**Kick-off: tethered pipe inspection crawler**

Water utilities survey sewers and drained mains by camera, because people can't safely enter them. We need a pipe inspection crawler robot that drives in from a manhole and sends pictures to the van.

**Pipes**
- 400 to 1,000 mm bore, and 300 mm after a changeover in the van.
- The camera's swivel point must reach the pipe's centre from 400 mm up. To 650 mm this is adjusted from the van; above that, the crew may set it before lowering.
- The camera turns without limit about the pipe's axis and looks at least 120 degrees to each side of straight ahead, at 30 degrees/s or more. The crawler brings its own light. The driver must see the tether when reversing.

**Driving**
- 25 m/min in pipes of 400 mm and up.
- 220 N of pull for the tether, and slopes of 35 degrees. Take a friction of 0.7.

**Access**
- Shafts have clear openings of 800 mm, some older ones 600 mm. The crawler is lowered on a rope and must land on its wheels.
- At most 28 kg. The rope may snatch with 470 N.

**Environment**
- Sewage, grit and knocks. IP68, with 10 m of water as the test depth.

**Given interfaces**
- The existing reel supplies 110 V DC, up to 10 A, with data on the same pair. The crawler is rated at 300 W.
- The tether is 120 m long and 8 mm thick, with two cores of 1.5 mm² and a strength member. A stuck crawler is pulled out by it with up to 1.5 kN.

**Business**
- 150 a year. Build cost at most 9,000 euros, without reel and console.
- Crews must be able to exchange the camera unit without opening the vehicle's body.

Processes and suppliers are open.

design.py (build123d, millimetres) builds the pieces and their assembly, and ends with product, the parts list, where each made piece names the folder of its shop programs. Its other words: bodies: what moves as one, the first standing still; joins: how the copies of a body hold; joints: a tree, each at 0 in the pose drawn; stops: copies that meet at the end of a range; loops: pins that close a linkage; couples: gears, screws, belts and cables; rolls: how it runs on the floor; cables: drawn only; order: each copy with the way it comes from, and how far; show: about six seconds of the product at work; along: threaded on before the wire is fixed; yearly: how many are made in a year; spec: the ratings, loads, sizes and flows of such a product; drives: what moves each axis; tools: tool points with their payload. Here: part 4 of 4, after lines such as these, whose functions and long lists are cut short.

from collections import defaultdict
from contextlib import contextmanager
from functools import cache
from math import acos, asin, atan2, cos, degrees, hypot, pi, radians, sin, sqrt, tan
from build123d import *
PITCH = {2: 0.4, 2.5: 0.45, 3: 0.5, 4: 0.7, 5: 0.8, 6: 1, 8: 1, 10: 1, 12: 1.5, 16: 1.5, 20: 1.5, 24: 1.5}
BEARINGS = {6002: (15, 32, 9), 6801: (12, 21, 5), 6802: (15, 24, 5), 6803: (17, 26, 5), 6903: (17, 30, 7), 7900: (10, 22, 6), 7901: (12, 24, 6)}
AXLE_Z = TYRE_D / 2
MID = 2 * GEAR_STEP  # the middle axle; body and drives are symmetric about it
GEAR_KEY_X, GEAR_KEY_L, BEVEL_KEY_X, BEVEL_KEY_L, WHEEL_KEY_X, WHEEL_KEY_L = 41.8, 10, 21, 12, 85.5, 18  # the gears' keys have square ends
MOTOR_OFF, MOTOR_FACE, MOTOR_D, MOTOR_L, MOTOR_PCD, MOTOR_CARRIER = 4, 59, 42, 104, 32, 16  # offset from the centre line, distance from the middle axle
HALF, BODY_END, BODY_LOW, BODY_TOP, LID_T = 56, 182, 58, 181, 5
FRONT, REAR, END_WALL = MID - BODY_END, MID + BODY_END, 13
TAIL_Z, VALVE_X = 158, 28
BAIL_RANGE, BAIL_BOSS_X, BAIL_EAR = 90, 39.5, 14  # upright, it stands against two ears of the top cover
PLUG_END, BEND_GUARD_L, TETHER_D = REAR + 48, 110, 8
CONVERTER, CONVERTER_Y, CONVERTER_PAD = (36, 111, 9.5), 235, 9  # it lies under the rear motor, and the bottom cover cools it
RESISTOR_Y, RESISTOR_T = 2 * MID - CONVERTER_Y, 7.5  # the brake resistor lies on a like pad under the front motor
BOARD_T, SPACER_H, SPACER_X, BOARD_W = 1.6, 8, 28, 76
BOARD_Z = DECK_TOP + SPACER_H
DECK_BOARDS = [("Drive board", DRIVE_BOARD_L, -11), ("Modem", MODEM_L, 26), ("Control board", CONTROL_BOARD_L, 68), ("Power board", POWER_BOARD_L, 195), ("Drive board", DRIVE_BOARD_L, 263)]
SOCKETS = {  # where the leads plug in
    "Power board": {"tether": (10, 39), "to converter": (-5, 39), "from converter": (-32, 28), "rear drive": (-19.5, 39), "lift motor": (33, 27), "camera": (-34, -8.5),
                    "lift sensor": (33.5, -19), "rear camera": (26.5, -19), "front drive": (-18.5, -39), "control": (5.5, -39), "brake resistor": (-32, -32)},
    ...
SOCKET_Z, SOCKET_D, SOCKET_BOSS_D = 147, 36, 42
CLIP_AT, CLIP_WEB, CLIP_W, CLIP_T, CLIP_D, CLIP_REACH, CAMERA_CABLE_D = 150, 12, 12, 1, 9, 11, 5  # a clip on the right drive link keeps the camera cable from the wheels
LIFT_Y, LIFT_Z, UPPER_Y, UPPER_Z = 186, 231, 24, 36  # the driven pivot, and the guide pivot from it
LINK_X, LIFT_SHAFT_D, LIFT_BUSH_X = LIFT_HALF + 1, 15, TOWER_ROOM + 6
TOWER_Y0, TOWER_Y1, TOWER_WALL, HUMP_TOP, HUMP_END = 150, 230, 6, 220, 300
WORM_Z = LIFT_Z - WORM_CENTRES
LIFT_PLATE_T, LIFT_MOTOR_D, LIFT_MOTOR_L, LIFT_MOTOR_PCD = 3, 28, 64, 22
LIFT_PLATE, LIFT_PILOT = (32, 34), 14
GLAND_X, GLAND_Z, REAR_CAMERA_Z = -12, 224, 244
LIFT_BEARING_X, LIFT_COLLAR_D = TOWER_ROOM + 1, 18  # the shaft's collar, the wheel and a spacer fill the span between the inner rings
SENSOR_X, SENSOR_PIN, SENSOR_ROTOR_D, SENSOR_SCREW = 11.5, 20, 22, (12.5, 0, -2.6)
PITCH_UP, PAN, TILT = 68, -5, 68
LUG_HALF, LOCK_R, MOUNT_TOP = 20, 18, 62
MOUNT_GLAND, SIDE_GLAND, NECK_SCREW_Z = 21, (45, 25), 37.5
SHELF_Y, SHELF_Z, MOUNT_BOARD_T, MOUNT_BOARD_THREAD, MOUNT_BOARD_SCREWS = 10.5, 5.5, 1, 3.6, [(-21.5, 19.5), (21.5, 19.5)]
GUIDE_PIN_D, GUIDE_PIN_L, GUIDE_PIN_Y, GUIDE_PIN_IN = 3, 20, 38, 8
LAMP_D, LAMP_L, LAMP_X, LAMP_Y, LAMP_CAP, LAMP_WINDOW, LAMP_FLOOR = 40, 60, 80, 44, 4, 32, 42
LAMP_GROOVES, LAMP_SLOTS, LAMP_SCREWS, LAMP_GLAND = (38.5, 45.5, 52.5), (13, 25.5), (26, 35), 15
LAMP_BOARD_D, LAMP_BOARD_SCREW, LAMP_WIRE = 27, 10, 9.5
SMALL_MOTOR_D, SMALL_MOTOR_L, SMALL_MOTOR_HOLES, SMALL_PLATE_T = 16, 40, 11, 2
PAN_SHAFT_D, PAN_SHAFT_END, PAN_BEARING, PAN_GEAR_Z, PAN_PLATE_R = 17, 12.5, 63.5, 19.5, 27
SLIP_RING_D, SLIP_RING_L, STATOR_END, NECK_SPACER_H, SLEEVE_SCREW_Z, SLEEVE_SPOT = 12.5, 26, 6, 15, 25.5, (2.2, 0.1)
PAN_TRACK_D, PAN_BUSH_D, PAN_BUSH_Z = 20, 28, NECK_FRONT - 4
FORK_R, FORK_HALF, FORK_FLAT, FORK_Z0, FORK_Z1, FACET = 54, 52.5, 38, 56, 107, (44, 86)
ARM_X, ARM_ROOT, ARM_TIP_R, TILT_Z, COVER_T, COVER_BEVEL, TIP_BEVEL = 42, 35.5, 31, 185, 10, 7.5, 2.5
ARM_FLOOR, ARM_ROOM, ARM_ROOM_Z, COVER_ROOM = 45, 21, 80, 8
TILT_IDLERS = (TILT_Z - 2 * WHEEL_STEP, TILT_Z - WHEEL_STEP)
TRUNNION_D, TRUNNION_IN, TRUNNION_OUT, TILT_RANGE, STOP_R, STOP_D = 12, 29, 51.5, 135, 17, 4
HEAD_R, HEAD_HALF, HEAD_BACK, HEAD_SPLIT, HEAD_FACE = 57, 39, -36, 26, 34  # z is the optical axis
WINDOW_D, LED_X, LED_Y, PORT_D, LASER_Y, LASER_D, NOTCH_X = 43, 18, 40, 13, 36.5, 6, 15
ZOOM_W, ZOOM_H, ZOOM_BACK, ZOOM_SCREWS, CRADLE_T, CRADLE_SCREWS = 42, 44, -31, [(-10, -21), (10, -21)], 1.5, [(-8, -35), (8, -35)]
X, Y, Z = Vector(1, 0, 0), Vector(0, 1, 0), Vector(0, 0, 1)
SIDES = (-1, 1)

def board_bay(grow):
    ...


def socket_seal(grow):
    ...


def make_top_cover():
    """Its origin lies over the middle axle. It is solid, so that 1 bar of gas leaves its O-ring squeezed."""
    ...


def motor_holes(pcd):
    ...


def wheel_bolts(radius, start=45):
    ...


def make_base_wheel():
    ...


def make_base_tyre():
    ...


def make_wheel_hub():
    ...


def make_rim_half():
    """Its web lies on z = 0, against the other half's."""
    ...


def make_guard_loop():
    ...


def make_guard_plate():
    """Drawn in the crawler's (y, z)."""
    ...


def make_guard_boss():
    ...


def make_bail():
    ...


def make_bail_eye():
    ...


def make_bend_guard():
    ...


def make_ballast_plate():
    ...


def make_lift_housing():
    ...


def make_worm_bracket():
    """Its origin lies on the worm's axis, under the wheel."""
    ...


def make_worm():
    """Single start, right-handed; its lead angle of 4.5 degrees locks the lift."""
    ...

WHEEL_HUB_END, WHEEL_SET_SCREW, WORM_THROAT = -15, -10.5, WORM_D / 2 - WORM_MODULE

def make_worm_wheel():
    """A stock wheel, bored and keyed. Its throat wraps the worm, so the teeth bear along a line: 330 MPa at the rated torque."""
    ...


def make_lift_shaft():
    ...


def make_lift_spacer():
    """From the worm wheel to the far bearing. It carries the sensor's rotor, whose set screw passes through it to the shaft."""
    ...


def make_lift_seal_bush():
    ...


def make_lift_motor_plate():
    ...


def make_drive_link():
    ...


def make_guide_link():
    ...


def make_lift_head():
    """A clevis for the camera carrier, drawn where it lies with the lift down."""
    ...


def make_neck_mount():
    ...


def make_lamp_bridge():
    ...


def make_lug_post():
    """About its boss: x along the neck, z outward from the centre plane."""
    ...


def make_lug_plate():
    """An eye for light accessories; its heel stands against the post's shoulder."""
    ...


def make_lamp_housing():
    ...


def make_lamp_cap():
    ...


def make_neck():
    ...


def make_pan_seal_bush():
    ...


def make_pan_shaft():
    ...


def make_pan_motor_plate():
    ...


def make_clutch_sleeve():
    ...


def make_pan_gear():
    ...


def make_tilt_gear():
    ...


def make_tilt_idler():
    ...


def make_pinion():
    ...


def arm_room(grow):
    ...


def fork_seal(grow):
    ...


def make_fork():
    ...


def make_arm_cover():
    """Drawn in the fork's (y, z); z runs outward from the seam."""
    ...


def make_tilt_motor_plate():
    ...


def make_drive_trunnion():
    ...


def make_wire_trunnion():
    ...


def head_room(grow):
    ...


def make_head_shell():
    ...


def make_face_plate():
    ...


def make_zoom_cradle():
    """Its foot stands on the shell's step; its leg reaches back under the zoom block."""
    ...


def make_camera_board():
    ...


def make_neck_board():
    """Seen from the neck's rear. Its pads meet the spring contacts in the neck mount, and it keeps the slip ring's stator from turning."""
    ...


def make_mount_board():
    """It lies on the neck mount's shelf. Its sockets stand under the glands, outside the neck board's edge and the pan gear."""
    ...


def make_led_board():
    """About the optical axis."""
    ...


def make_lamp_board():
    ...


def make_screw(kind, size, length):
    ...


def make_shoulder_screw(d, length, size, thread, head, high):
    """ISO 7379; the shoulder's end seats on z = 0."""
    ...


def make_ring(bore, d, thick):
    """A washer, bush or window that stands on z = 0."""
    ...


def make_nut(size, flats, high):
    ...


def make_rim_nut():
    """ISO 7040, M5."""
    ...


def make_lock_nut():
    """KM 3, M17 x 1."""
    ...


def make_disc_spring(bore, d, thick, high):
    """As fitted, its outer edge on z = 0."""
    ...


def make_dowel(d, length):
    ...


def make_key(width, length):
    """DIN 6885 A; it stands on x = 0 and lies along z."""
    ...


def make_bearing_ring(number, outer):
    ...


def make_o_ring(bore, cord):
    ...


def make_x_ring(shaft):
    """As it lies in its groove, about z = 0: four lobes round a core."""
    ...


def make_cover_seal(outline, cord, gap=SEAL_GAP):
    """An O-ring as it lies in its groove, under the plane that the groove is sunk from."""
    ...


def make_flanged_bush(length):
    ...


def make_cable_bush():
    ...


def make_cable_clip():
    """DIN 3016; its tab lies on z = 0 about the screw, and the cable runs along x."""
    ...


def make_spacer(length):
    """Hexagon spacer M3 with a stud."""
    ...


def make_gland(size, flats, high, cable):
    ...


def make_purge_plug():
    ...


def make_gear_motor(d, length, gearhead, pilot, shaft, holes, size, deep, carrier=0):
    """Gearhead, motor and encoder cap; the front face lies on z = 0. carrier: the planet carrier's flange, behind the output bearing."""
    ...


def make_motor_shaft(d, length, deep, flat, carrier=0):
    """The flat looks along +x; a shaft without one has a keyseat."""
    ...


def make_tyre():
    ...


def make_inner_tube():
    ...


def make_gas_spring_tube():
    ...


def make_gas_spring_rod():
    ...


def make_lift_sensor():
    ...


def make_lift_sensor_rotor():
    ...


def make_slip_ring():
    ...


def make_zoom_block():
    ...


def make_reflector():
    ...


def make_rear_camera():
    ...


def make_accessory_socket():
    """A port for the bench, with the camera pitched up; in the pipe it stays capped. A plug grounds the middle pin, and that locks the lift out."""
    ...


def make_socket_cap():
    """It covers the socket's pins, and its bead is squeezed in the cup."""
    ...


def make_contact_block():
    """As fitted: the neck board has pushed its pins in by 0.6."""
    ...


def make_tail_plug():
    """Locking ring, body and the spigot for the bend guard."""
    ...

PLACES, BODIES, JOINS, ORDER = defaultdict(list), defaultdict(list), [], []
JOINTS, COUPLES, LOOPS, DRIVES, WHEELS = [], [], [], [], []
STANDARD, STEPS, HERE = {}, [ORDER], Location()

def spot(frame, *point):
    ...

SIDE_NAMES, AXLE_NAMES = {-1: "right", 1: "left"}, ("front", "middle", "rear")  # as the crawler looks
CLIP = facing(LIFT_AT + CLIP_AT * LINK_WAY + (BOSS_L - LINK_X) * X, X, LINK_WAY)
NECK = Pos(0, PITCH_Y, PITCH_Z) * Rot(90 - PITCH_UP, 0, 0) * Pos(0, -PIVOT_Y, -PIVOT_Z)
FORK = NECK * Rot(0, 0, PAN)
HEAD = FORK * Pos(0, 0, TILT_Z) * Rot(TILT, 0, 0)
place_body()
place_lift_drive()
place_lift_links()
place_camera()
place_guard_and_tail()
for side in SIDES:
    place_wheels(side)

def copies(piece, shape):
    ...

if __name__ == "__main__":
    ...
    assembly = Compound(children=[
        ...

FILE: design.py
        *copies("Accessory socket", make_accessory_socket()),  # Accessory socket
        *copies("Socket cap", make_socket_cap()),  # Socket cap
        *copies("Front cover seal", make_cover_seal(socket_seal, 2)),  # Front cover seal
        *copies("Lid seal", make_cover_seal(board_bay, 2)),  # Lid seal
        *copies("Top cover", make_top_cover()),  # Top cover
        *copies("Lift buffer", make_ring(0, 10, 3)),  # Lift buffer
        *copies("Lift housing", make_lift_housing()),  # Lift housing
        *copies("Lift sensor", make_lift_sensor()),  # Lift sensor
        *copies("Lift sensor rotor", make_lift_sensor_rotor()),  # Lift sensor rotor
        *copies("Sensor pin", make_dowel(3, 20)),  # Sensor pin
        *copies("Worm wheel", make_worm_wheel()),  # Worm wheel
        *copies("Lift shaft", make_lift_shaft()),  # Lift shaft
        *copies("Lift spacer", make_lift_spacer()),  # Lift spacer
        *copies("Key 5x5x16", make_key(5, 16)),  # Key 5x5x16
        *copies("Bearing 6802 outer ring", make_bearing_ring(6802, outer=True)),  # Bearing 6802 outer ring
        *copies("Bearing 6802 inner ring", make_bearing_ring(6802, outer=False)),  # Bearing 6802 inner ring
        *copies("Lift seal bush", make_lift_seal_bush()),  # Lift seal bush
        *copies("Lift seal", make_x_ring(LIFT_SHAFT_D)),  # Lift seal
        *copies("Worm bracket", make_worm_bracket()),  # Worm bracket
        *copies("Cable bush", make_cable_bush()),  # Cable bush
        *copies("Bearing 7900 outer ring", make_bearing_ring(7900, outer=True)),  # Bearing 7900 outer ring
        *copies("Bearing 7900 inner ring", make_bearing_ring(7900, outer=False)),  # Bearing 7900 inner ring
        *copies("Worm", make_worm()),  # Worm
        *copies("Bearing 7901 outer ring", make_bearing_ring(7901, outer=True)),  # Bearing 7901 outer ring
        *copies("Bearing 7901 inner ring", make_bearing_ring(7901, outer=False)),  # Bearing 7901 inner ring
        *copies("Bearing shim", make_ring(17.1, 23.85, 0.5)),  # Bearing shim
        *copies("Lift motor plate", make_lift_motor_plate()),  # Lift motor plate
        *copies("Lift motor", make_gear_motor(LIFT_MOTOR_D, LIFT_MOTOR_L, 30, (LIFT_PILOT, 2), 6, wheel_bolts(LIFT_MOTOR_PCD / 2, 0), 3, 5)),  # Lift motor
        *copies("Lift motor shaft", make_motor_shaft(5.98, 16, 5, 12)),  # Lift motor shaft
        *copies("Cable gland M12", make_gland(12, 14, 19, 5)),  # Cable gland M12
        *copies("Rear camera", make_rear_camera()),  # Rear camera
        *copies("Lift head", make_lift_head()),  # Lift head
        *copies("Pitch bush", make_flanged_bush(10)),  # Pitch bush
        *copies("Drive link", make_drive_link()),  # Drive link
        *copies("Link bush", make_flanged_bush(5.5)),  # Link bush
        *copies("Link screw", make_shoulder_screw(8, 6, 6, 11, 13, 5.5)),  # Link screw
        *copies("Cable clip", make_cable_clip()),  # Cable clip
        *copies("Guide link", make_guide_link()),  # Guide link
        *copies("End washer", make_ring(5.3, 20, 1.2)),  # End washer
        *copies("Gas spring tube", make_gas_spring_tube()),  # Gas spring tube
        *copies("Gas spring rod", make_gas_spring_rod()),  # Gas spring rod
        *copies("Gas spring screw", make_shoulder_screw(6, 8, 5, 9.5, 10, 4.5)),  # Gas spring screw
        *copies("Neck mount", make_neck_mount()),  # Neck mount
        *copies("Mount board", make_mount_board()),  # Mount board
        *copies("Contact block", make_contact_block()),  # Contact block
        *copies("Guide pin", make_dowel(GUIDE_PIN_D, GUIDE_PIN_L)),  # Guide pin
        *copies("Fork", make_fork()),  # Fork
        *copies("Head shell", make_head_shell()),  # Head shell
        *copies("Tilt seal", make_x_ring(TRUNNION_D)),  # Tilt seal
        *copies("Bearing 6801 outer ring", make_bearing_ring(6801, outer=True)),  # Bearing 6801 outer ring
        *copies("Bearing 6801 inner ring", make_bearing_ring(6801, outer=False)),  # Bearing 6801 inner ring
        *copies("Wire trunnion", make_wire_trunnion()),  # Wire trunnion
        *copies("Trunnion O-ring", make_o_ring(8.7, 1.5)),  # Trunnion O-ring
        *copies("Drive trunnion", make_drive_trunnion()),  # Drive trunnion
        *copies("Stop pin", make_dowel(STOP_D, 12)),  # Stop pin
        *copies("Tilt motor plate", make_tilt_motor_plate()),  # Tilt motor plate
        *copies("Camera motor", make_gear_motor(SMALL_MOTOR_D, SMALL_MOTOR_L, 18, (6, 1.5), 3, [(s * SMALL_MOTOR_HOLES / 2, 0) for s in SIDES], 2, 4)),  # Camera motor
        *copies("Camera motor shaft", make_motor_shaft(2.98, 13, 4, 9)),  # Camera motor shaft
        *copies("Pinion", make_pinion()),  # Pinion
        *copies("Tilt friction washer", make_ring(8.2, 15, 0.5)),  # Tilt friction washer
        *copies("Tilt gear", make_tilt_gear()),  # Tilt gear
        *copies("Tilt clutch spring", make_disc_spring(8.2, 16, 0.6, 0.8)),  # Tilt clutch spring
        *copies("Tilt clutch nut", make_nut(8, 11, 2.8)),  # Tilt clutch nut
        *copies("Tilt idler", make_tilt_idler()),  # Tilt idler
        *copies("Idler screw", make_shoulder_screw(4, 4, 3, 6, 7, 3)),  # Idler screw
        *copies("Camera board", make_camera_board()),  # Camera board
        *copies("Arm cover seal", make_cover_seal(arm_room, 1.5, 2.2)),  # Arm cover seal
        *copies("Arm cover", make_arm_cover()),  # Arm cover
        *copies("Zoom cradle", make_zoom_cradle()),  # Zoom cradle
        *copies("Zoom block", make_zoom_block()),  # Zoom block
        *copies("Face seal", make_cover_seal(head_room, 1.5, 2.2)),  # Face seal
        *copies("Face plate", make_face_plate()),  # Face plate
        *copies("Lens window", make_ring(0, WINDOW_D, 3)),  # Lens window
        *copies("LED window", make_ring(0, PORT_D, 2)),  # LED window
        *copies("Laser", make_ring(0, LASER_D, 14)),  # Laser
        *copies("LED board", make_led_board()),  # LED board
        *copies("Purge plug", make_purge_plug()),  # Purge plug
        *copies("Fork seal", make_cover_seal(fork_seal, 1.5, 3)),  # Fork seal
        *copies("Pan shaft", make_pan_shaft()),  # Pan shaft
        *copies("Neck", make_neck()),  # Neck
        *copies("Bearing 6803 outer ring", make_bearing_ring(6803, outer=True)),  # Bearing 6803 outer ring
        *copies("Bearing 6803 inner ring", make_bearing_ring(6803, outer=False)),  # Bearing 6803 inner ring
        *copies("Pan seal bush", make_pan_seal_bush()),  # Pan seal bush
        *copies("Pan seal", make_x_ring(PAN_TRACK_D)),  # Pan seal
        *copies("Neck O-ring", make_o_ring(65, 2)),  # Neck O-ring
        *copies("Clutch sleeve", make_clutch_sleeve()),  # Clutch sleeve
        *copies("Pan motor plate", make_pan_motor_plate()),  # Pan motor plate
        *copies("Spacer M3x15", make_spacer(NECK_SPACER_H)),  # Spacer M3x15
        *copies("Pan friction washer", make_ring(17.2, 26, 0.5)),  # Pan friction washer
        *copies("Pan gear", make_pan_gear()),  # Pan gear
        *copies("Pan clutch spring", make_disc_spring(17.3, 27.7, 0.4, 0.65)),  # Pan clutch spring
        *copies("Pan clutch nut", make_lock_nut()),  # Pan clutch nut
        *copies("Slip ring", make_slip_ring()),  # Slip ring
        *copies("Slip ring stator", make_ring(0, 5, 26)),  # Slip ring stator
        *copies("Neck board", make_neck_board()),  # Neck board
        *copies("Pivot screw", make_shoulder_screw(8, 12, 6, 11, 13, 5.5)),  # Pivot screw
        *copies("Cable gland M8", make_gland(8, 11, 14, 2.5)),  # Cable gland M8
        *copies("Lock washer", make_ring(6.4, 12, 1.6)),  # Lock washer
        *copies("Lamp bridge", make_lamp_bridge()),  # Lamp bridge

        *copies("Lug post", make_lug_post()),  # Lug post
        *copies("Lug plate", make_lug_plate()),  # Lug plate
        *copies("Lamp housing", make_lamp_housing()),  # Lamp housing
        *copies("Lamp board", make_lamp_board()),  # Lamp board
        *copies("Reflector", make_reflector()),  # Reflector
        *copies("Lamp window", make_ring(0, LAMP_WINDOW - 0.15, 3)),  # Lamp window
        *copies("Lamp cap", make_lamp_cap()),  # Lamp cap
        *copies("Lamp O-ring", make_o_ring(23.7, 1.5)),  # Lamp O-ring
        *copies("Guard loop", make_guard_loop()),  # Guard loop
        *copies("Guard plate", make_guard_plate()),  # Guard plate
        *copies("Guard boss", make_guard_boss()),  # Guard boss
        *copies("Tail plug", make_tail_plug()),  # Tail plug
        *copies("Bend guard", make_bend_guard()),  # Bend guard
        *copies("Ballast plate", make_ballast_plate()),  # Ballast plate
        *copies("Bail", make_bail()),  # Bail
        *copies("Bail eye", make_bail_eye()),  # Bail eye
        *copies("Key 4x4x18", make_key(4, 18)),  # Key 4x4x18
        *copies("Base wheel", make_base_wheel()),  # Base wheel
        *copies("Base tyre", make_base_tyre()),  # Base tyre
        *copies("Wheel hub", make_wheel_hub()),  # Wheel hub
        *copies("Rim half", make_rim_half()),  # Rim half
        *copies("Tyre", make_tyre()),  # Tyre
        *copies("Inner tube", make_inner_tube()),  # Inner tube
        *copies("Rim nut", make_rim_nut()),  # Rim nut
        *copies("Countersunk screw M4x16", make_screw("sunk", 4, 16)),  # Countersunk screw M4x16
        *copies("Cap screw M4x14", make_screw("cap", 4, 14)),  # Cap screw M4x14
        *copies("Countersunk screw M4x10", make_screw("sunk", 4, 10)),  # Countersunk screw M4x10
        *copies("Cap screw M4x16", make_screw("cap", 4, 16)),  # Cap screw M4x16
        *copies("Countersunk screw M4x12", make_screw("sunk", 4, 12)),  # Countersunk screw M4x12
        *copies("Button screw M3x6", make_screw("button", 3, 6)),  # Button screw M3x6
        *copies("Black cap screw M4x20", make_screw("cap", 4, 20)),  # Black cap screw M4x20
        *copies("Black cap screw M4x30", make_screw("cap", 4, 30)),  # Black cap screw M4x30
        *copies("Black cap screw M4x50", make_screw("cap", 4, 50)),  # Black cap screw M4x50
        *copies("Set screw M4x5", make_screw("set", 4, 5)),  # Set screw M4x5
        *copies("Set screw M2x3", make_screw("set", 2, 3)),  # Set screw M2x3
        *copies("Set screw M2x5", make_screw("set", 2, 5)),  # Set screw M2x5
        *copies("Cap screw M2x4", make_screw("cap", 2, 4)),  # Cap screw M2x4
        *copies("Countersunk screw M3x6", make_screw("sunk", 3, 6)),  # Countersunk screw M3x6
        *copies("Cap screw M3x8", make_screw("cap", 3, 8)),  # Cap screw M3x8
        *copies("Set screw M4x4", make_screw("set", 4, 4)),  # Set screw M4x4
        *copies("Cap screw M4x12", make_screw("cap", 4, 12)),  # Cap screw M4x12
        *copies("Cap screw M5x12", make_screw("cap", 5, 12)),  # Cap screw M5x12
        *copies("Set screw M3x8", make_screw("set", 3, 8)),  # Set screw M3x8
        *copies("Cap screw M2x5", make_screw("cap", 2, 5)),  # Cap screw M2x5
        *copies("Button screw M3x8", make_screw("button", 3, 8)),  # Button screw M3x8
        *copies("Cap screw M2.5x6", make_screw("cap", 2.5, 6)),  # Cap screw M2.5x6
        *copies("Cap screw M2.5x8", make_screw("cap", 2.5, 8)),  # Cap screw M2.5x8
        *copies("Cap screw M3x10", make_screw("cap", 3, 10)),  # Cap screw M3x10
        *copies("Countersunk screw M3x10", make_screw("sunk", 3, 10)),  # Countersunk screw M3x10
        *copies("Cap screw M6x25", make_screw("cap", 6, 25)),  # Cap screw M6x25
        *copies("Cap screw M6x60", make_screw("cap", 6, 60)),  # Cap screw M6x60
        *copies("Cap screw M4x8", make_screw("cap", 4, 8)),  # Cap screw M4x8
        *copies("Cap screw M5x16", make_screw("cap", 5, 16)),  # Cap screw M5x16
        *copies("Cap screw M5x20", make_screw("cap", 5, 20)),  # Cap screw M5x20
        *copies("Button screw M5x25", make_screw("button", 5, 25)),  # Button screw M5x25
        *copies("Cap screw M5x10", make_screw("cap", 5, 10)),  # Cap screw M5x10
        *copies("Cap screw M5x45", make_screw("cap", 5, 45)),  # Cap screw M5x45
    ])

ALUMINIUM, STAINLESS, SHEET = "aluminium 6061-T6", "stainless steel 303", "stainless steel 304"
ANODISED = "#c4c2c4 anodised aluminium"


def thread(male, d, pitch, start, end):
    return {"male": male, "d": d, "pitch": pitch, "from": start, "to": end}


def made(names, material, finish):
    return {name: {"folder": name.lower().replace(" ", "_"), "material": material, "finish": finish} for name in names.split(", ")}


def bought(name, material, finish, grams, *threads, **more):
    return {"bought": name, "material": material, "finish": finish, "grams": grams, **({"threads": list(threads)} if threads else {}), **more}


def rubber(name, grams):
    return bought(name, "rubber NBR", "black rubber", grams)


def stud(d, pitch, length):
    return thread(True, d, pitch, (0, 0, 0), (0, 0, -length))


def gear_motor(piece, name, grams, holes, size, deep):
    return {piece: bought(name, "steel", "#55585c steel", grams[0], *[thread(False, size, PITCH[size], (x, y, 0), (x, y, -deep)) for x, y in holes]), f"{piece} shaft": bought(name, "steel", "steel", grams[1])}


PIECES = {
    **made("Body, Front cover, Side cover, Top cover, Bottom cover, Bearing carrier, Motor bracket, Drive motor plate, Base wheel, Wheel hub, Rim half, Lift housing, Worm bracket, Lift head, Neck mount, Neck, Pan shaft, "
           "Fork, Arm cover, Lamp bridge, Lamp housing, Lamp cap, Lug post, Head shell, Face plate, Lift seal bush, Pan seal bush", ALUMINIUM, ANODISED),
    **made("Lift motor plate, Pan motor plate, Tilt motor plate, Zoom cradle", "aluminium 5052-H32", "aluminium"),
    **made("Axle, Middle axle", "stainless steel 420", "stainless steel"),  # hardened and ground where the seals run in grit
    **made("Lift shaft, Lift spacer, Pinion spacer, Guard boss, Clutch sleeve, Pinion, Drive trunnion, Wire trunnion", STAINLESS, "stainless steel"),
    **made("Drive link, Guide link, Lug plate, Guard plate, Guard loop, Bail, Bail eye, Ballast plate", SHEET, "stainless steel"),
    **made("Axle gear, Idler gear, Idler pin, Worm", "alloy steel 42CrMo4", "steel"),  # from quenched and tempered bar; they run in grease
    **made("Pan gear, Tilt gear, Tilt idler", "brass C360", "brass"),
    **made("Base tyre", "rubber NR", "black rubber"),
    **made("Bend guard", "rubber EPDM", "black rubber"),
    **made("Drive board, Power board, Control board, Mount board, Neck board, Camera board", "FR4", "green"),
    **made("LED board, Lamp board", "FR4", "white"),
    **STANDARD,
    **{f"Bearing {number} {ring} ring": {"bought": f"BEARING {number}"} for number in (6002, 6801, 6802, 6803, 6903) for ring in ("outer", "inner")},
    **{f"Bearing {number} {ring} ring": bought("angular contact ball bearing {}, {} x {} x {}, 25 degrees".format(number, *BEARINGS[number]), "bearing steel 100Cr6", "steel", grams)
       for number, rings in ((7900, (6, 3)), (7901, (7, 4))) for ring, grams in zip(("outer", "inner"), rings)},
    **gear_motor("Drive motor", "brushless planetary gear motor 42 mm, 48 V, 90 W, 28:1, 104 rpm, 6.6 N m, Hall encoder", (720, 20), motor_holes(MOTOR_PCD), 4, 8),
    **gear_motor("Lift motor", "planetary gear motor 28 mm, 12 V, 10 W, 40 rpm, 1 N m", (165, 5), wheel_bolts(LIFT_MOTOR_PCD / 2, 0), 3, 5),
    **gear_motor("Camera motor", "planetary gear motor 16 mm, 12 V, 2 W, 370:1, 22 rpm, 0.25 N m, encoder", (34, 1), [(s * SMALL_MOTOR_HOLES / 2, 0) for s in SIDES], 2, 4),
    "Bevel wheel": bought("straight bevel gear, module 1.5, 36 teeth, hardened", "steel C45", "blackened steel", 127),
    "Bevel pinion": bought("straight bevel gear, module 1.5, 18 teeth, hardened, with a ground shank 17 k6, bore 10 and keyway", "steel C45", "blackened steel", 54),
    "Worm wheel": bought("throated worm wheel, module 1.25, 40 teeth, single start right hand, centres 33, CuSn12Ni, bore 15 with keyway", "phosphor bronze", "bronze", 215,
                         thread(False, 4, 0.7, (12.5, 0, WHEEL_SET_SCREW), (LIFT_SHAFT_D / 2, 0, WHEEL_SET_SCREW))),
    **{piece: bought("pneumatic tyre 200 x 64 for a 4 inch rim, with inner tube and bent valve", "rubber", "black rubber", grams) for piece, grams in (("Tyre", 440), ("Inner tube", 100))},
    **{piece: bought("gas spring with eyes 6/15, stroke 80, length 215, 120 N", "steel", finish, grams) for piece, finish, grams in (("Gas spring tube", "black paint", 60), ("Gas spring rod", "chrome", 30))},
    "Lift sensor": bought("hollow-shaft potentiometer, 10 kOhm, bore 18", "PBT-GF30", "black plastic", 9),
    "Lift sensor rotor": bought("hollow-shaft potentiometer, 10 kOhm, bore 18", "brass", "brass", 17, thread(False, 2, 0.4, SENSOR_SCREW, (LIFT_COLLAR_D / 2, *SENSOR_SCREW[1:]))),
    **{piece: bought("capsule slip ring 12.5 mm, 12 ways, 2 A, gold contacts", "PBT-GF30", "black plastic", grams) for piece, grams in (("Slip ring", 8), ("Slip ring stator", 2))},
    "Zoom block": bought("zoom camera block, 10x, 1/2.8 inch CMOS, autofocus, 12 V, 3 W", "PC", "black plastic", 120, *[thread(False, 2, 0.4, (x, -ZOOM_H / 2, w), (x, 5 - ZOOM_H / 2, w)) for x, w in ZOOM_SCREWS]),
    "Rear camera": bought("sealed rear camera with two LEDs, M16 x 1.5, 12 V, 5 W", "aluminium", "black paint", 55, stud(16, 1.5, 6)),
    "Modem": bought("video encoder and Ethernet-over-power modem module with line transformer, 12 V, 3 W", "FR4", "#1d4a8a plastic", 22),
    "Converter": bought("chassis DC/DC converter module with leads, 66 to 160 V in, 48 V 12.5 A out, 600 W, 111 x 36 x 9.5", "aluminium", "aluminium", 140),
    "Brake resistor": bought("flat aluminium-housed braking resistor with leads, 5.1 ohm, 100 W on a heat sink, 1 kW for 1 s, 111 x 36 x 7.5", "aluminium", "aluminium", 75),
    "Contact block": bought("spring-loaded pin connector, 8 ways at 2.54, 2 A each, gold, free height 3.5, stroke 1", "PBT-GF30", "black plastic", 0.5),
    "Laser": bought("sealed laser diode module 6 x 14, 5 V, 1 mW", "brass", "#4a4a52 paint", 2),
    "Lens window": bought("sapphire window 43 x 3", "glass", "#4c4d58 glass", 17),
    "LED window": bought("frosted glass window 13 x 2", "glass", "#fffef0 glass", 0.7),
    "Lamp window": bought("glass window 32 x 3", "glass", "clear", 6),
    "Reflector": bought("LED reflector 28 mm, 40 degrees", "PC", "chrome", 1.5),
    "Accessory socket": bought("sealed socket with O-ring, 5 pins, M20 x 1.5", "PA6", "black plastic", 12, stud(20, 1.5, 8)),
    "Socket cap": bought("sealing cap for the accessory socket, IP68", "rubber NBR", "black rubber", 1.5),
    "Tail socket": bought("sealed tether socket with O-ring, 2 pins, 250 V, 10 A, M24 x 1.5, 2 kN", "stainless steel 316", "stainless steel", 75, stud(24, 1.5, END_WALL), thread(True, 24, 1.5, (0, 0, 4), (0, 0, 16))),
    "Tail plug": bought("tether plug with locking ring, 2 pins, 250 V, 10 A, 2 kN", "stainless steel 316", "stainless steel", 140, thread(False, 24, 1.5, (0, 0, 6), (0, 0, 16))),
    "Fill valve": bought("gas fill valve with O-ring and sealing cap, M8 x 1", "brass", "nickel", 8, stud(8, 1, 7)),
    "Purge plug": bought("flat-head sealing plug M8 x 1", "stainless steel 304", "stainless steel", 3, stud(8, 1, 4.5)),
    "Cable gland M12": bought("brass cable gland M12 x 1.5, IP68", "brass", "nickel", 11, stud(12, 1.5, 5.5)),
    "Cable gland M8": bought("brass cable gland M8 x 1, IP68", "brass", "nickel", 5, stud(8, 1, 5.5)),
    "Axle seal": rubber("rotary shaft seal 15 x 26 x 7, pressure type for 5 bar, with dust lip and stainless spring, nbr", 5.5),
    "Lift seal": rubber("X-ring 15.6 x 1.78, NBR", 0.2),
    "Pan seal": rubber("X-ring 20.35 x 1.78, NBR", 0.2),
    "Tilt seal": rubber("X-ring 12.42 x 1.78, NBR", 0.15),
    "Side cover seal": rubber("O-ring 248 x 2, NBR", 3),
    "Bottom cover seal": rubber("O-ring 245 x 2, NBR", 3),
    "Lid seal": rubber("O-ring 155 x 2, NBR", 2),
    "Front cover seal": rubber("O-ring 48 x 2, NBR", 0.6),
    "Arm cover seal": rubber("O-ring 102 x 1.5, NBR", 0.7),
    "Face seal": rubber("O-ring 94 x 1.5, NBR", 0.6),
    "Fork seal": rubber("O-ring 72 x 1.5, NBR", 0.5),
    "Neck O-ring": {"bought": "ORING 65x2"},
    "Lamp O-ring": {"bought": "ORING 23.7x1.5"},
    "Trunnion O-ring": {"bought": "ORING 8.7x1.5"},
    "Lift buffer": rubber("self-adhesive rubber buffer 10 x 3", 0.3),
    "Sensor pin": {"bought": "ISO2338 3x20", "material": STAINLESS, "finish": "stainless steel"},
    "Guide pin": {"bought": "ISO2338 3x20", "material": STAINLESS, "finish": "stainless steel"},
    "Bracket dowel": {"bought": "ISO2338 4x16"},
    "Stop pin": {"bought": "ISO2338 4x12", "material": STAINLESS, "finish": "stainless steel"},
    "Idler bush": bought("sintered bronze bush 10 x 14 x 10", "sintered bronze", "bronze", 5),
    "Link bush": bought("flanged plain bush 8 x 10 x 5.5, flange 15, acetal, bore E10 once pressed in", "acetal (POM)", "dark grey plastic", 0.4),
    "Pitch bush": bought("flanged plain bush 8 x 10 x 10, flange 15, acetal, bore E10 once pressed in", "acetal (POM)", "dark grey plastic", 0.6),
    "Cable bush": bought("nylon cable bush for a 9 mm hole", "PA6", "black plastic", 0.2),
    "Cable clip": bought("rubber-lined cable clip DIN 3016, for 5 mm, band 12, hole 5.3, stainless", SHEET, "stainless steel", 3),
    "Link screw": bought("shoulder screw 8 x 6, M6, stainless", SHEET, "stainless steel", 10, stud(6, 1, 11)),
    "Pivot screw": bought("shoulder screw 8 x 12, M6, stainless", SHEET, "stainless steel", 12, stud(6, 1, 11)),
    "Gas spring screw": bought("shoulder screw 6 x 8, M5, stainless", SHEET, "stainless steel", 5.5, stud(5, 0.8, 9.5)),
    "Idler screw": bought("shoulder screw 4 x 4, M3, stainless", SHEET, "stainless steel", 1.5, stud(3, 0.5, 6)),
    **{f"Key {w}x{w}x{n}": bought(f"feather key {w} x {w} x {n}, round ends, to DIN 6885", "steel C45", "steel", round(w * w * n * 0.007, 1)) for w, n in ((3, 14), (5, 16))},
    f"Key 4x4x{WHEEL_KEY_L}": bought(f"feather key 4 x 4 x {WHEEL_KEY_L}, round ends, to DIN 6885, stainless A4", "stainless steel 316", "stainless steel", 2),  # the wheels' keys lie outside the seals
    **{f"Key 5x5x{n}": bought(f"square-ended parallel key DIN6885 B 5 x 5 x {n}, steel C45", "steel C45", "steel", round(0.196 * n, 2)) for n in (GEAR_KEY_L, BEVEL_KEY_L)},
    "Circlip": bought("shaft circlip DIN 471 15 x 1, groove 14.3 x 1.1", "spring steel", "blackened spring steel", 0.7, flexible=True),
    "Pinion circlip": bought("shaft circlip DIN 471 17 x 1, groove 16.2 x 1.1", "spring steel", "blackened spring steel", 0.8, flexible=True),
    "Pinion shim": bought("pack of shim rings 17 x 21, 5 x 0.1", "steel", "steel", 0.5),
    "End washer": bought("large washer M5, 20 x 1.2, stainless", SHEET, "stainless steel", 2.8),
    "Bearing shim": bought("shim ring 17 x 24 x 0.5, to DIN 988", "steel", "steel", 0.9),
    "Lock washer": {"bought": "ISO7089 M6", "material": SHEET, "finish": "stainless steel"},
    "Rim nut": {"bought": "ISO7040 M5", "material": SHEET, "finish": "stainless steel"},
    **{f"Spacer M3x{n}": bought(f"brass board spacer M3, {n} long, with a 6 mm stud", "brass", "brass", round(0.2 * n, 1), stud(3, 0.5, 6), thread(False, 3, 0.5, (0, 0, n), (0, 0, n - 6))) for n in (SPACER_H, NECK_SPACER_H)},
    "Pan friction washer": bought("friction washer 17 x 26 x 0.5", "phenolic laminate", "brown plastic", 0.3),
    "Tilt friction washer": bought("friction washer 8 x 15 x 0.5", "phenolic laminate", "brown plastic", 0.1),
    "Pan clutch spring": bought("ball bearing disc spring 27.7 x 17.3 x 0.4, free height 1, 80 N", "spring steel", "blackened spring steel", 1.1, flexible=True),
    "Tilt clutch spring": bought("disc spring DIN 2093 B, 16 x 8.2 x 0.6, 410 N", "spring steel", "blackened spring steel", 0.7, flexible=True),
    "Pan clutch nut": bought("lock nut KM 3, M17 x 1", "steel", "steel", 13, thread(False, 17, 1, (0, 0, 0), (0, 0, 5))),
    "Tilt clutch nut": bought("panel nut M8 x 0.75, 2.8 thick", "brass", "nickel", 1.5, thread(False, 8, 0.75, (0, 0, 0), (0, 0, 2.8))),
}

# Supply rails
#   110 V DC, 10 A: from the reel through the tether (120 m, 2 x 1.5 mm2, 2.8 ohm), the tail socket and the power board's 8 A fuse to the converter.
#     The crawler draws 2.9 A at 102 V when rated, and 6.7 A at 91 V with every motor at its peak. The stop button on the reel cuts it, and with it every drive.
#     Two Y1 capacitors behind the fuse couple the pair to the modem's line transformer; nothing else crosses from it to the low voltages.
#   48 V, 12.5 A: from the converter; 12 A with every motor at its peak.  What the drives feed back goes into the brake resistor (5.1 ohm, 10 A, 530 W; 80 W when towed):
#     chopper on the power board, on at 52 V and off at 50.4 V; resistor lead.  The controller reads the rail too.
#   12 V, 5 A, twice: step-down converters on the power board, one for the lift (3.2 A peak) and one for all else (4 A peak).  5 V and 3.3 V: a regulator on each board that needs them.
#     Each branch that leaves the hull has an electronic fuse on the power board: camera 2 A, lamps 1 A, rear camera 0.6 A.  The head has a 1 A fuse on the camera board.
# Motors, sensors and lights: driver or input; cable
#   drive motors and their Hall encoders (48 V, 2.3 A, 5 A peak): MOSFET bridge, gate drivers with dead time and controller on each drive board; motor lead
#   lift motor (12 V, 1.5 A, 3.2 A peak): DRV8871 on the power board; lift motor lead.  The worm holds the lift, so there is no brake
#   lift potentiometer: the control board's converter; sensor lead and control harness
#   rear camera (12 V, 0.4 A): power board; rear camera lead
#   pressure and inclination sensors of the body: on the control board
#   accessory port (12 V, 0.5 A): its own switch, fuse and bus driver on the control board, and an input that locks the lift out while a plug is in; accessory lead
#   pan and tilt motors and their encoders (12 V, 0.2 A, 0.5 A peak): two DRV8871 on the camera board; tilt motor lead, and pan motor lead through the neck board and the slip ring
#   pressure and gravity sensors of the camera: on the camera board.  Gravity gives the true pan angle, and tilt is homed on its stop pin
#   zoom block, LED boards and lasers (12 V, 0.8 A): camera board, with a switch for the LEDs and one for the lasers; head leads through the hollow trunnion
#   lamps (12 V, 0.4 A each): series resistors on each lamp board, switched on the power board; their own pair in the camera cable, mount board and lamp leads
#   camera (12 V, 1.8 A peak) and its bus: camera cable of four twisted pairs, mount board, spring contacts, neck board and slip ring (11 of 12 ways)
#   video: a screened pair from each camera, whose return meets ground only at that camera, to a difference amplifier on the control board
#   data and pictures: modem on the tether's pair; modem lead and control harness
# A lead that passes a gland, a bush or a hollow shaft is threaded with its contacts crimped on; they are then loaded into the plug.
CABLES = []


def cable(d, *runs, bend=3.4):
    """runs: (body, frame, corners); every corner is rounded to so many diameters."""
    corners = [(body, spot(frame, *p)) for body, frame, *points in runs for p in points]
    ways = [(b[1] - a[1]).normalized() for a, b in zip(corners, corners[1:])]
    through = [[*corners[0], ways[0]]]
    for (body, p), before, after in zip(corners[1:], ways, ways[1:]):
        lead = bend * d * tan(radians(before.get_angle(after)) / 2)
        through += [[body, p - lead * before, before], [body, p + lead * after, after]]
    CABLES.append({"d": d, "finish": "black rubber", "through": [*through, [*corners[-1], ways[-1]]]})


def inside(d, *points):
    cable(d, ("frame", HERE, *points))


def plug(board, socket, high=170, turn=1):
    """The socket on a deck board, and the corner above it."""
    (x, y), middle = SOCKETS[board][socket], [m for name, _, m in DECK_BOARDS if name == board][min(turn, 0)]
    return [(turn * x, middle + turn * y, z) for z in (BOARD_Z + BOARD_T + 4, high)]


def lay_body_cables():
    cable(TETHER_D, ("frame", HERE, (0, PLUG_END + 20, TAIL_Z), (0, 560, TAIL_Z), (0, 680, TETHER_D / 2), (0, 790, TETHER_D / 2)), bend=20)  # it runs on for 120 m to the reel
    inside(3, (0, REAR - END_WALL - 3, TAIL_Z), (0, 286, TAIL_Z), (0, 270, 172), *plug("Power board", "tether", 172)[::-1])
    pad = BODY_LOW + CONVERTER_PAD
    for d, root, rise, high, socket in ((3, (-12.5, 288.8), (-15.5, 291.5), 178, "to converter"), (3.5, (-16, 287), (-19.5, 287.5), 176, "from converter")):
        inside(d, (*root, pad + CONVERTER[2]), (*rise, 92), (*rise, high), *plug("Power board", socket, high)[::-1])
    inside(3, (15.5, -36.5, pad + RESISTOR_T), (18, -37, 92), (18, -37, 178), (-20.5, 100, 178), (-20.5, 114, 147), (-20.5, 136, 147), (-21, 140, 168), *plug("Power board", "brake resistor", 168)[::-1])
    inside(3, *plug("Power board", "rear drive", 168), *plug("Drive board", "supply", 168, -1)[::-1])
    inside(2.5, *plug("Power board", "front drive", 168), (-17, 139, 168), (-16.5, 135.5, 147), (-16.5, 115, 147), (-16.5, 100, 174), *plug("Drive board", "supply", 174)[::-1])
    inside(2.5, *plug("Power board", "control", 168), (5.5, 139, 168), (5.5, 135.5, 147), (5.5, 115, 147), (5.5, 104, 168), *plug("Control board", "power", 168)[::-1])
    inside(2, *plug("Control board", "rear drive", 166), (-10, 102, 166), (-6, 115, 149), (-6, 136, 149), (-4, 144, 171), (-4, 226, 171), *plug("Drive board", "control", 171, -1)[::-1])
    inside(2, *plug("Control board", "front drive"), *plug("Drive board", "control")[::-1])
    inside(2, *plug("Control board", "modem", 172), (16, 26, 172), (16, 26, BOARD_Z + 12))
    inside(2, (0, FRONT + 7.5, SOCKET_Z), (0, -40, SOCKET_Z), (0, -40, 177), *plug("Control board", "accessory", 177)[::-1])
    for turn in SIDES:  # motor leads
        end = lambda x, y, z: (turn * x, MID + turn * (y - MID), z)
        inside(3.5, end(-15, -33, AXLE_Z + 15), end(-15, -33, 123), end(-15, -38, 144), end(-15, -38, 174), *plug("Drive board", "motor", 174, turn)[::-1])
    # The four leads of the lift lie in loops, so that they are plugged in with its housing held 70 above the body
    inside(2, (8, 283, WORM_Z - 10), *[(x, y, 178) for x, y in ((8, 283), (38, 283), (38, 264), (14, 264), (14, 246), (33, 246))], *plug("Power board", "lift motor", 178)[::-1])
    inside(2, (13, 178, LIFT_Z - 13), (13, 171.5, 200), (14.5, 171.5, 164.5), (14.5, 211, 164.5), (33.5, 211, 164.5), *plug("Power board", "lift sensor", 164.5)[::-1])
    inside(2, (0, TOWER_Y1 - 6, REAR_CAMERA_Z), (0, 216.5, REAR_CAMERA_Z), (14.5, 214, 238), (14.5, 205, 212), (14.5, 176.5, 195), (14.5, 176.5, 168), (14.5, 211, 168), (29.5, 211, 168),
           *plug("Power board", "rear camera", 168)[::-1])
    sheath_end = (GLAND_X, TOWER_Y0 + 8, GLAND_Z)
    inside(3, sheath_end, (GLAND_X, 174, GLAND_Z), (-14.5, 174, GLAND_Z - 24), (-14.5, 174, 165), (-14.5, 215, 165), (-36, 215, 165), *plug("Power board", "camera", 165)[::-1])
    # Two arches between the links: 135 long from the gland to the clip, for the lift, and 175 from there to the carrier, for lift and pitch
    cable(CAMERA_CABLE_D, ("frame", HERE, sheath_end, (GLAND_X, 120, GLAND_Z)), ("drive links", HERE, (GLAND_X, 100, 254), (GLAND_X, 66, 254)),
          ("drive links", CLIP, (-23, CLIP_REACH, CLIP_D / 2), (30, CLIP_REACH, CLIP_D / 2)), ("lift head", HERE, (-7, 14, 278), (-4, -20, 278)),
          ("carrier", NECK, (0, MOUNT_TOP + 30, MOUNT_GLAND), (0, MOUNT_TOP - 8, MOUNT_GLAND)), bend=3.6)


def lay_camera_cables():
    mouth = lambda name, dx, dy: (dx - SOCKETS["Neck board"][name][0], dy + SOCKETS["Neck board"][name][1], STATOR_END + 1)
    drop = lambda name, high: [(*SOCKETS["Mount board"][name], z) for z in (high, SHELF_Z + MOUNT_BOARD_T + 4)]
    cable(2.5, ("carrier", NECK, (0, MOUNT_TOP - 8, MOUNT_GLAND), *drop("camera cable", MOUNT_GLAND)))
    cable(2, ("carrier", NECK, (2.4, -0.6, STATOR_END + 1), mouth("slip ring", -4, 0)))
    cable(2, ("carrier", NECK, (-6.6, -20.5, 65.5), (-21, -13, 65.5), mouth("pan motor", -11, -1), mouth("pan motor", -2.5, 0)))
    for s in SIDES:
        lamp, (y, z) = f"{SIDE_NAMES[s]} lamp", SIDE_GLAND
        cable(1.5, ("carrier", NECK, (s * 14, y, z), (s * 2.2, y, z - 1), (s * 2.6, 29, z - 1.5), *drop(lamp, z - 3)))
        cable(2.5, ("carrier", NECK, (s * 14, *SIDE_GLAND), (s * 50, *SIDE_GLAND), (s * 50, 92, LAMP_GLAND), (s * LAMP_X, 92, LAMP_GLAND),
                    (s * LAMP_X, LAMP_Y - LAMP_WIRE, LAMP_GLAND), (s * LAMP_X, LAMP_Y - LAMP_WIRE, LAMP_FLOOR + BOARD_T)))
    middle, over = sum(TILT_IDLERS) / 2, -FORK_HALF - BOARD_T - 2.4
    edge = lambda name, away=0: (over, -SOCKETS["Camera board"][name][0], middle + SOCKETS["Camera board"][name][1] + away)
    cable(2.5, ("fork", FORK, (0, 0, PAN_SHAFT_END + SLIP_RING_L), (0, 0, 86), (-38, 3, 86), edge("slip ring", -16), edge("slip ring")))
    cable(1.5, ("fork", FORK, (ARM_FLOOR - SMALL_MOTOR_L, -4, 92), (-46, -4, 92), edge("tilt motor", -19), edge("tilt motor")))
    for x, y, ends in ((0, 1.6, [(-24.5, 1.6, 0), (-24.5, 30, 0), (0, 30, -12), (0, ZOOM_H / 2, -16)]),
                       *[(t, -0.8, [(-24.5, -0.8, t * 1.4), (-24.5, t * 30.5, 6), (t * SOCKETS["LED board"]["supply"][0], t * 30.5, 12), (t * SOCKETS["LED board"]["supply"][0], t * 30.5, HEAD_SPLIT - BOARD_T)]) for t in SIDES]):
        cable(1.5, ("fork", FORK, (over, 2 * x, edge("head")[2]), (over - 1.5, 2 * x, TILT_Z)), ("head", HEAD, *ends), bend=3.05)
    for turn in (0, 180):  # lasers
        x, y = SOCKETS["LED board"]["laser"]
        cable(1, ("head", HEAD * Rot(0, 0, turn), (0, LASER_Y, HEAD_FACE - 14.5), (0, LASER_Y, 13), (x, y, 13), (x, y, HEAD_SPLIT - BOARD_T)))


lay_body_cables()
lay_camera_cables()

product = {
    "name": "Pipe inspection crawler",
    "yearly": 150,
    "pieces": PIECES,
    "bodies": BODIES,
    "joins": JOINS,
    "joints": JOINTS,
    "couples": COUPLES,
    "loops": LOOPS,
    "stops": [{"joint": "pitch", "at": angle, "between": ["Cap screw M6x25-1", "Lift head-1"]} for angle in (-PITCH_UP, 0)] +
             [{"joint": "bail", "at": angle, "between": ["Bail-1", other]} for angle, other in ((0, "Bend guard-1"), (BAIL_RANGE, "Top cover-1"))],
    "drives": DRIVES,
    "rolls": {"along": [0, -1, 0], "wheels": WHEELS},
    "tools": [{"on": "Face plate-1", "at": spot(HEAD, 0, 0, HEAD_FACE), "payload_kg": 0}],  # it carries nothing but its own camera
    "cables": CABLES,
    "order": ORDER,
    "show": [
        {"light": True, "seconds": 0.4},
        {"move": {"pitch": -PITCH_UP, "tilt": -TILT}, "seconds": 1.2},
        {"move": {"roll": 300, "tilt": 70 - TILT}, "seconds": 1.4},
        {"move": {"pan": 360}, "seconds": 2},
        {"move": {"lift": 45, "tilt": -TILT}, "seconds": 1.4},
        {"move": {"roll": 0, "lift": 0}, "seconds": 1.6},
    ],
    "spec": {
        "grams": 27900,
        "volts": 110,
        "watts": 300,
        "ip": 68,
        "loads": [{"on": "Bail-1", "newtons": 470, "way": Y}, {"in": "Body-1", "bar": 1}],  # a snatch of 1.7 times its weight; the gas fill
    },
}
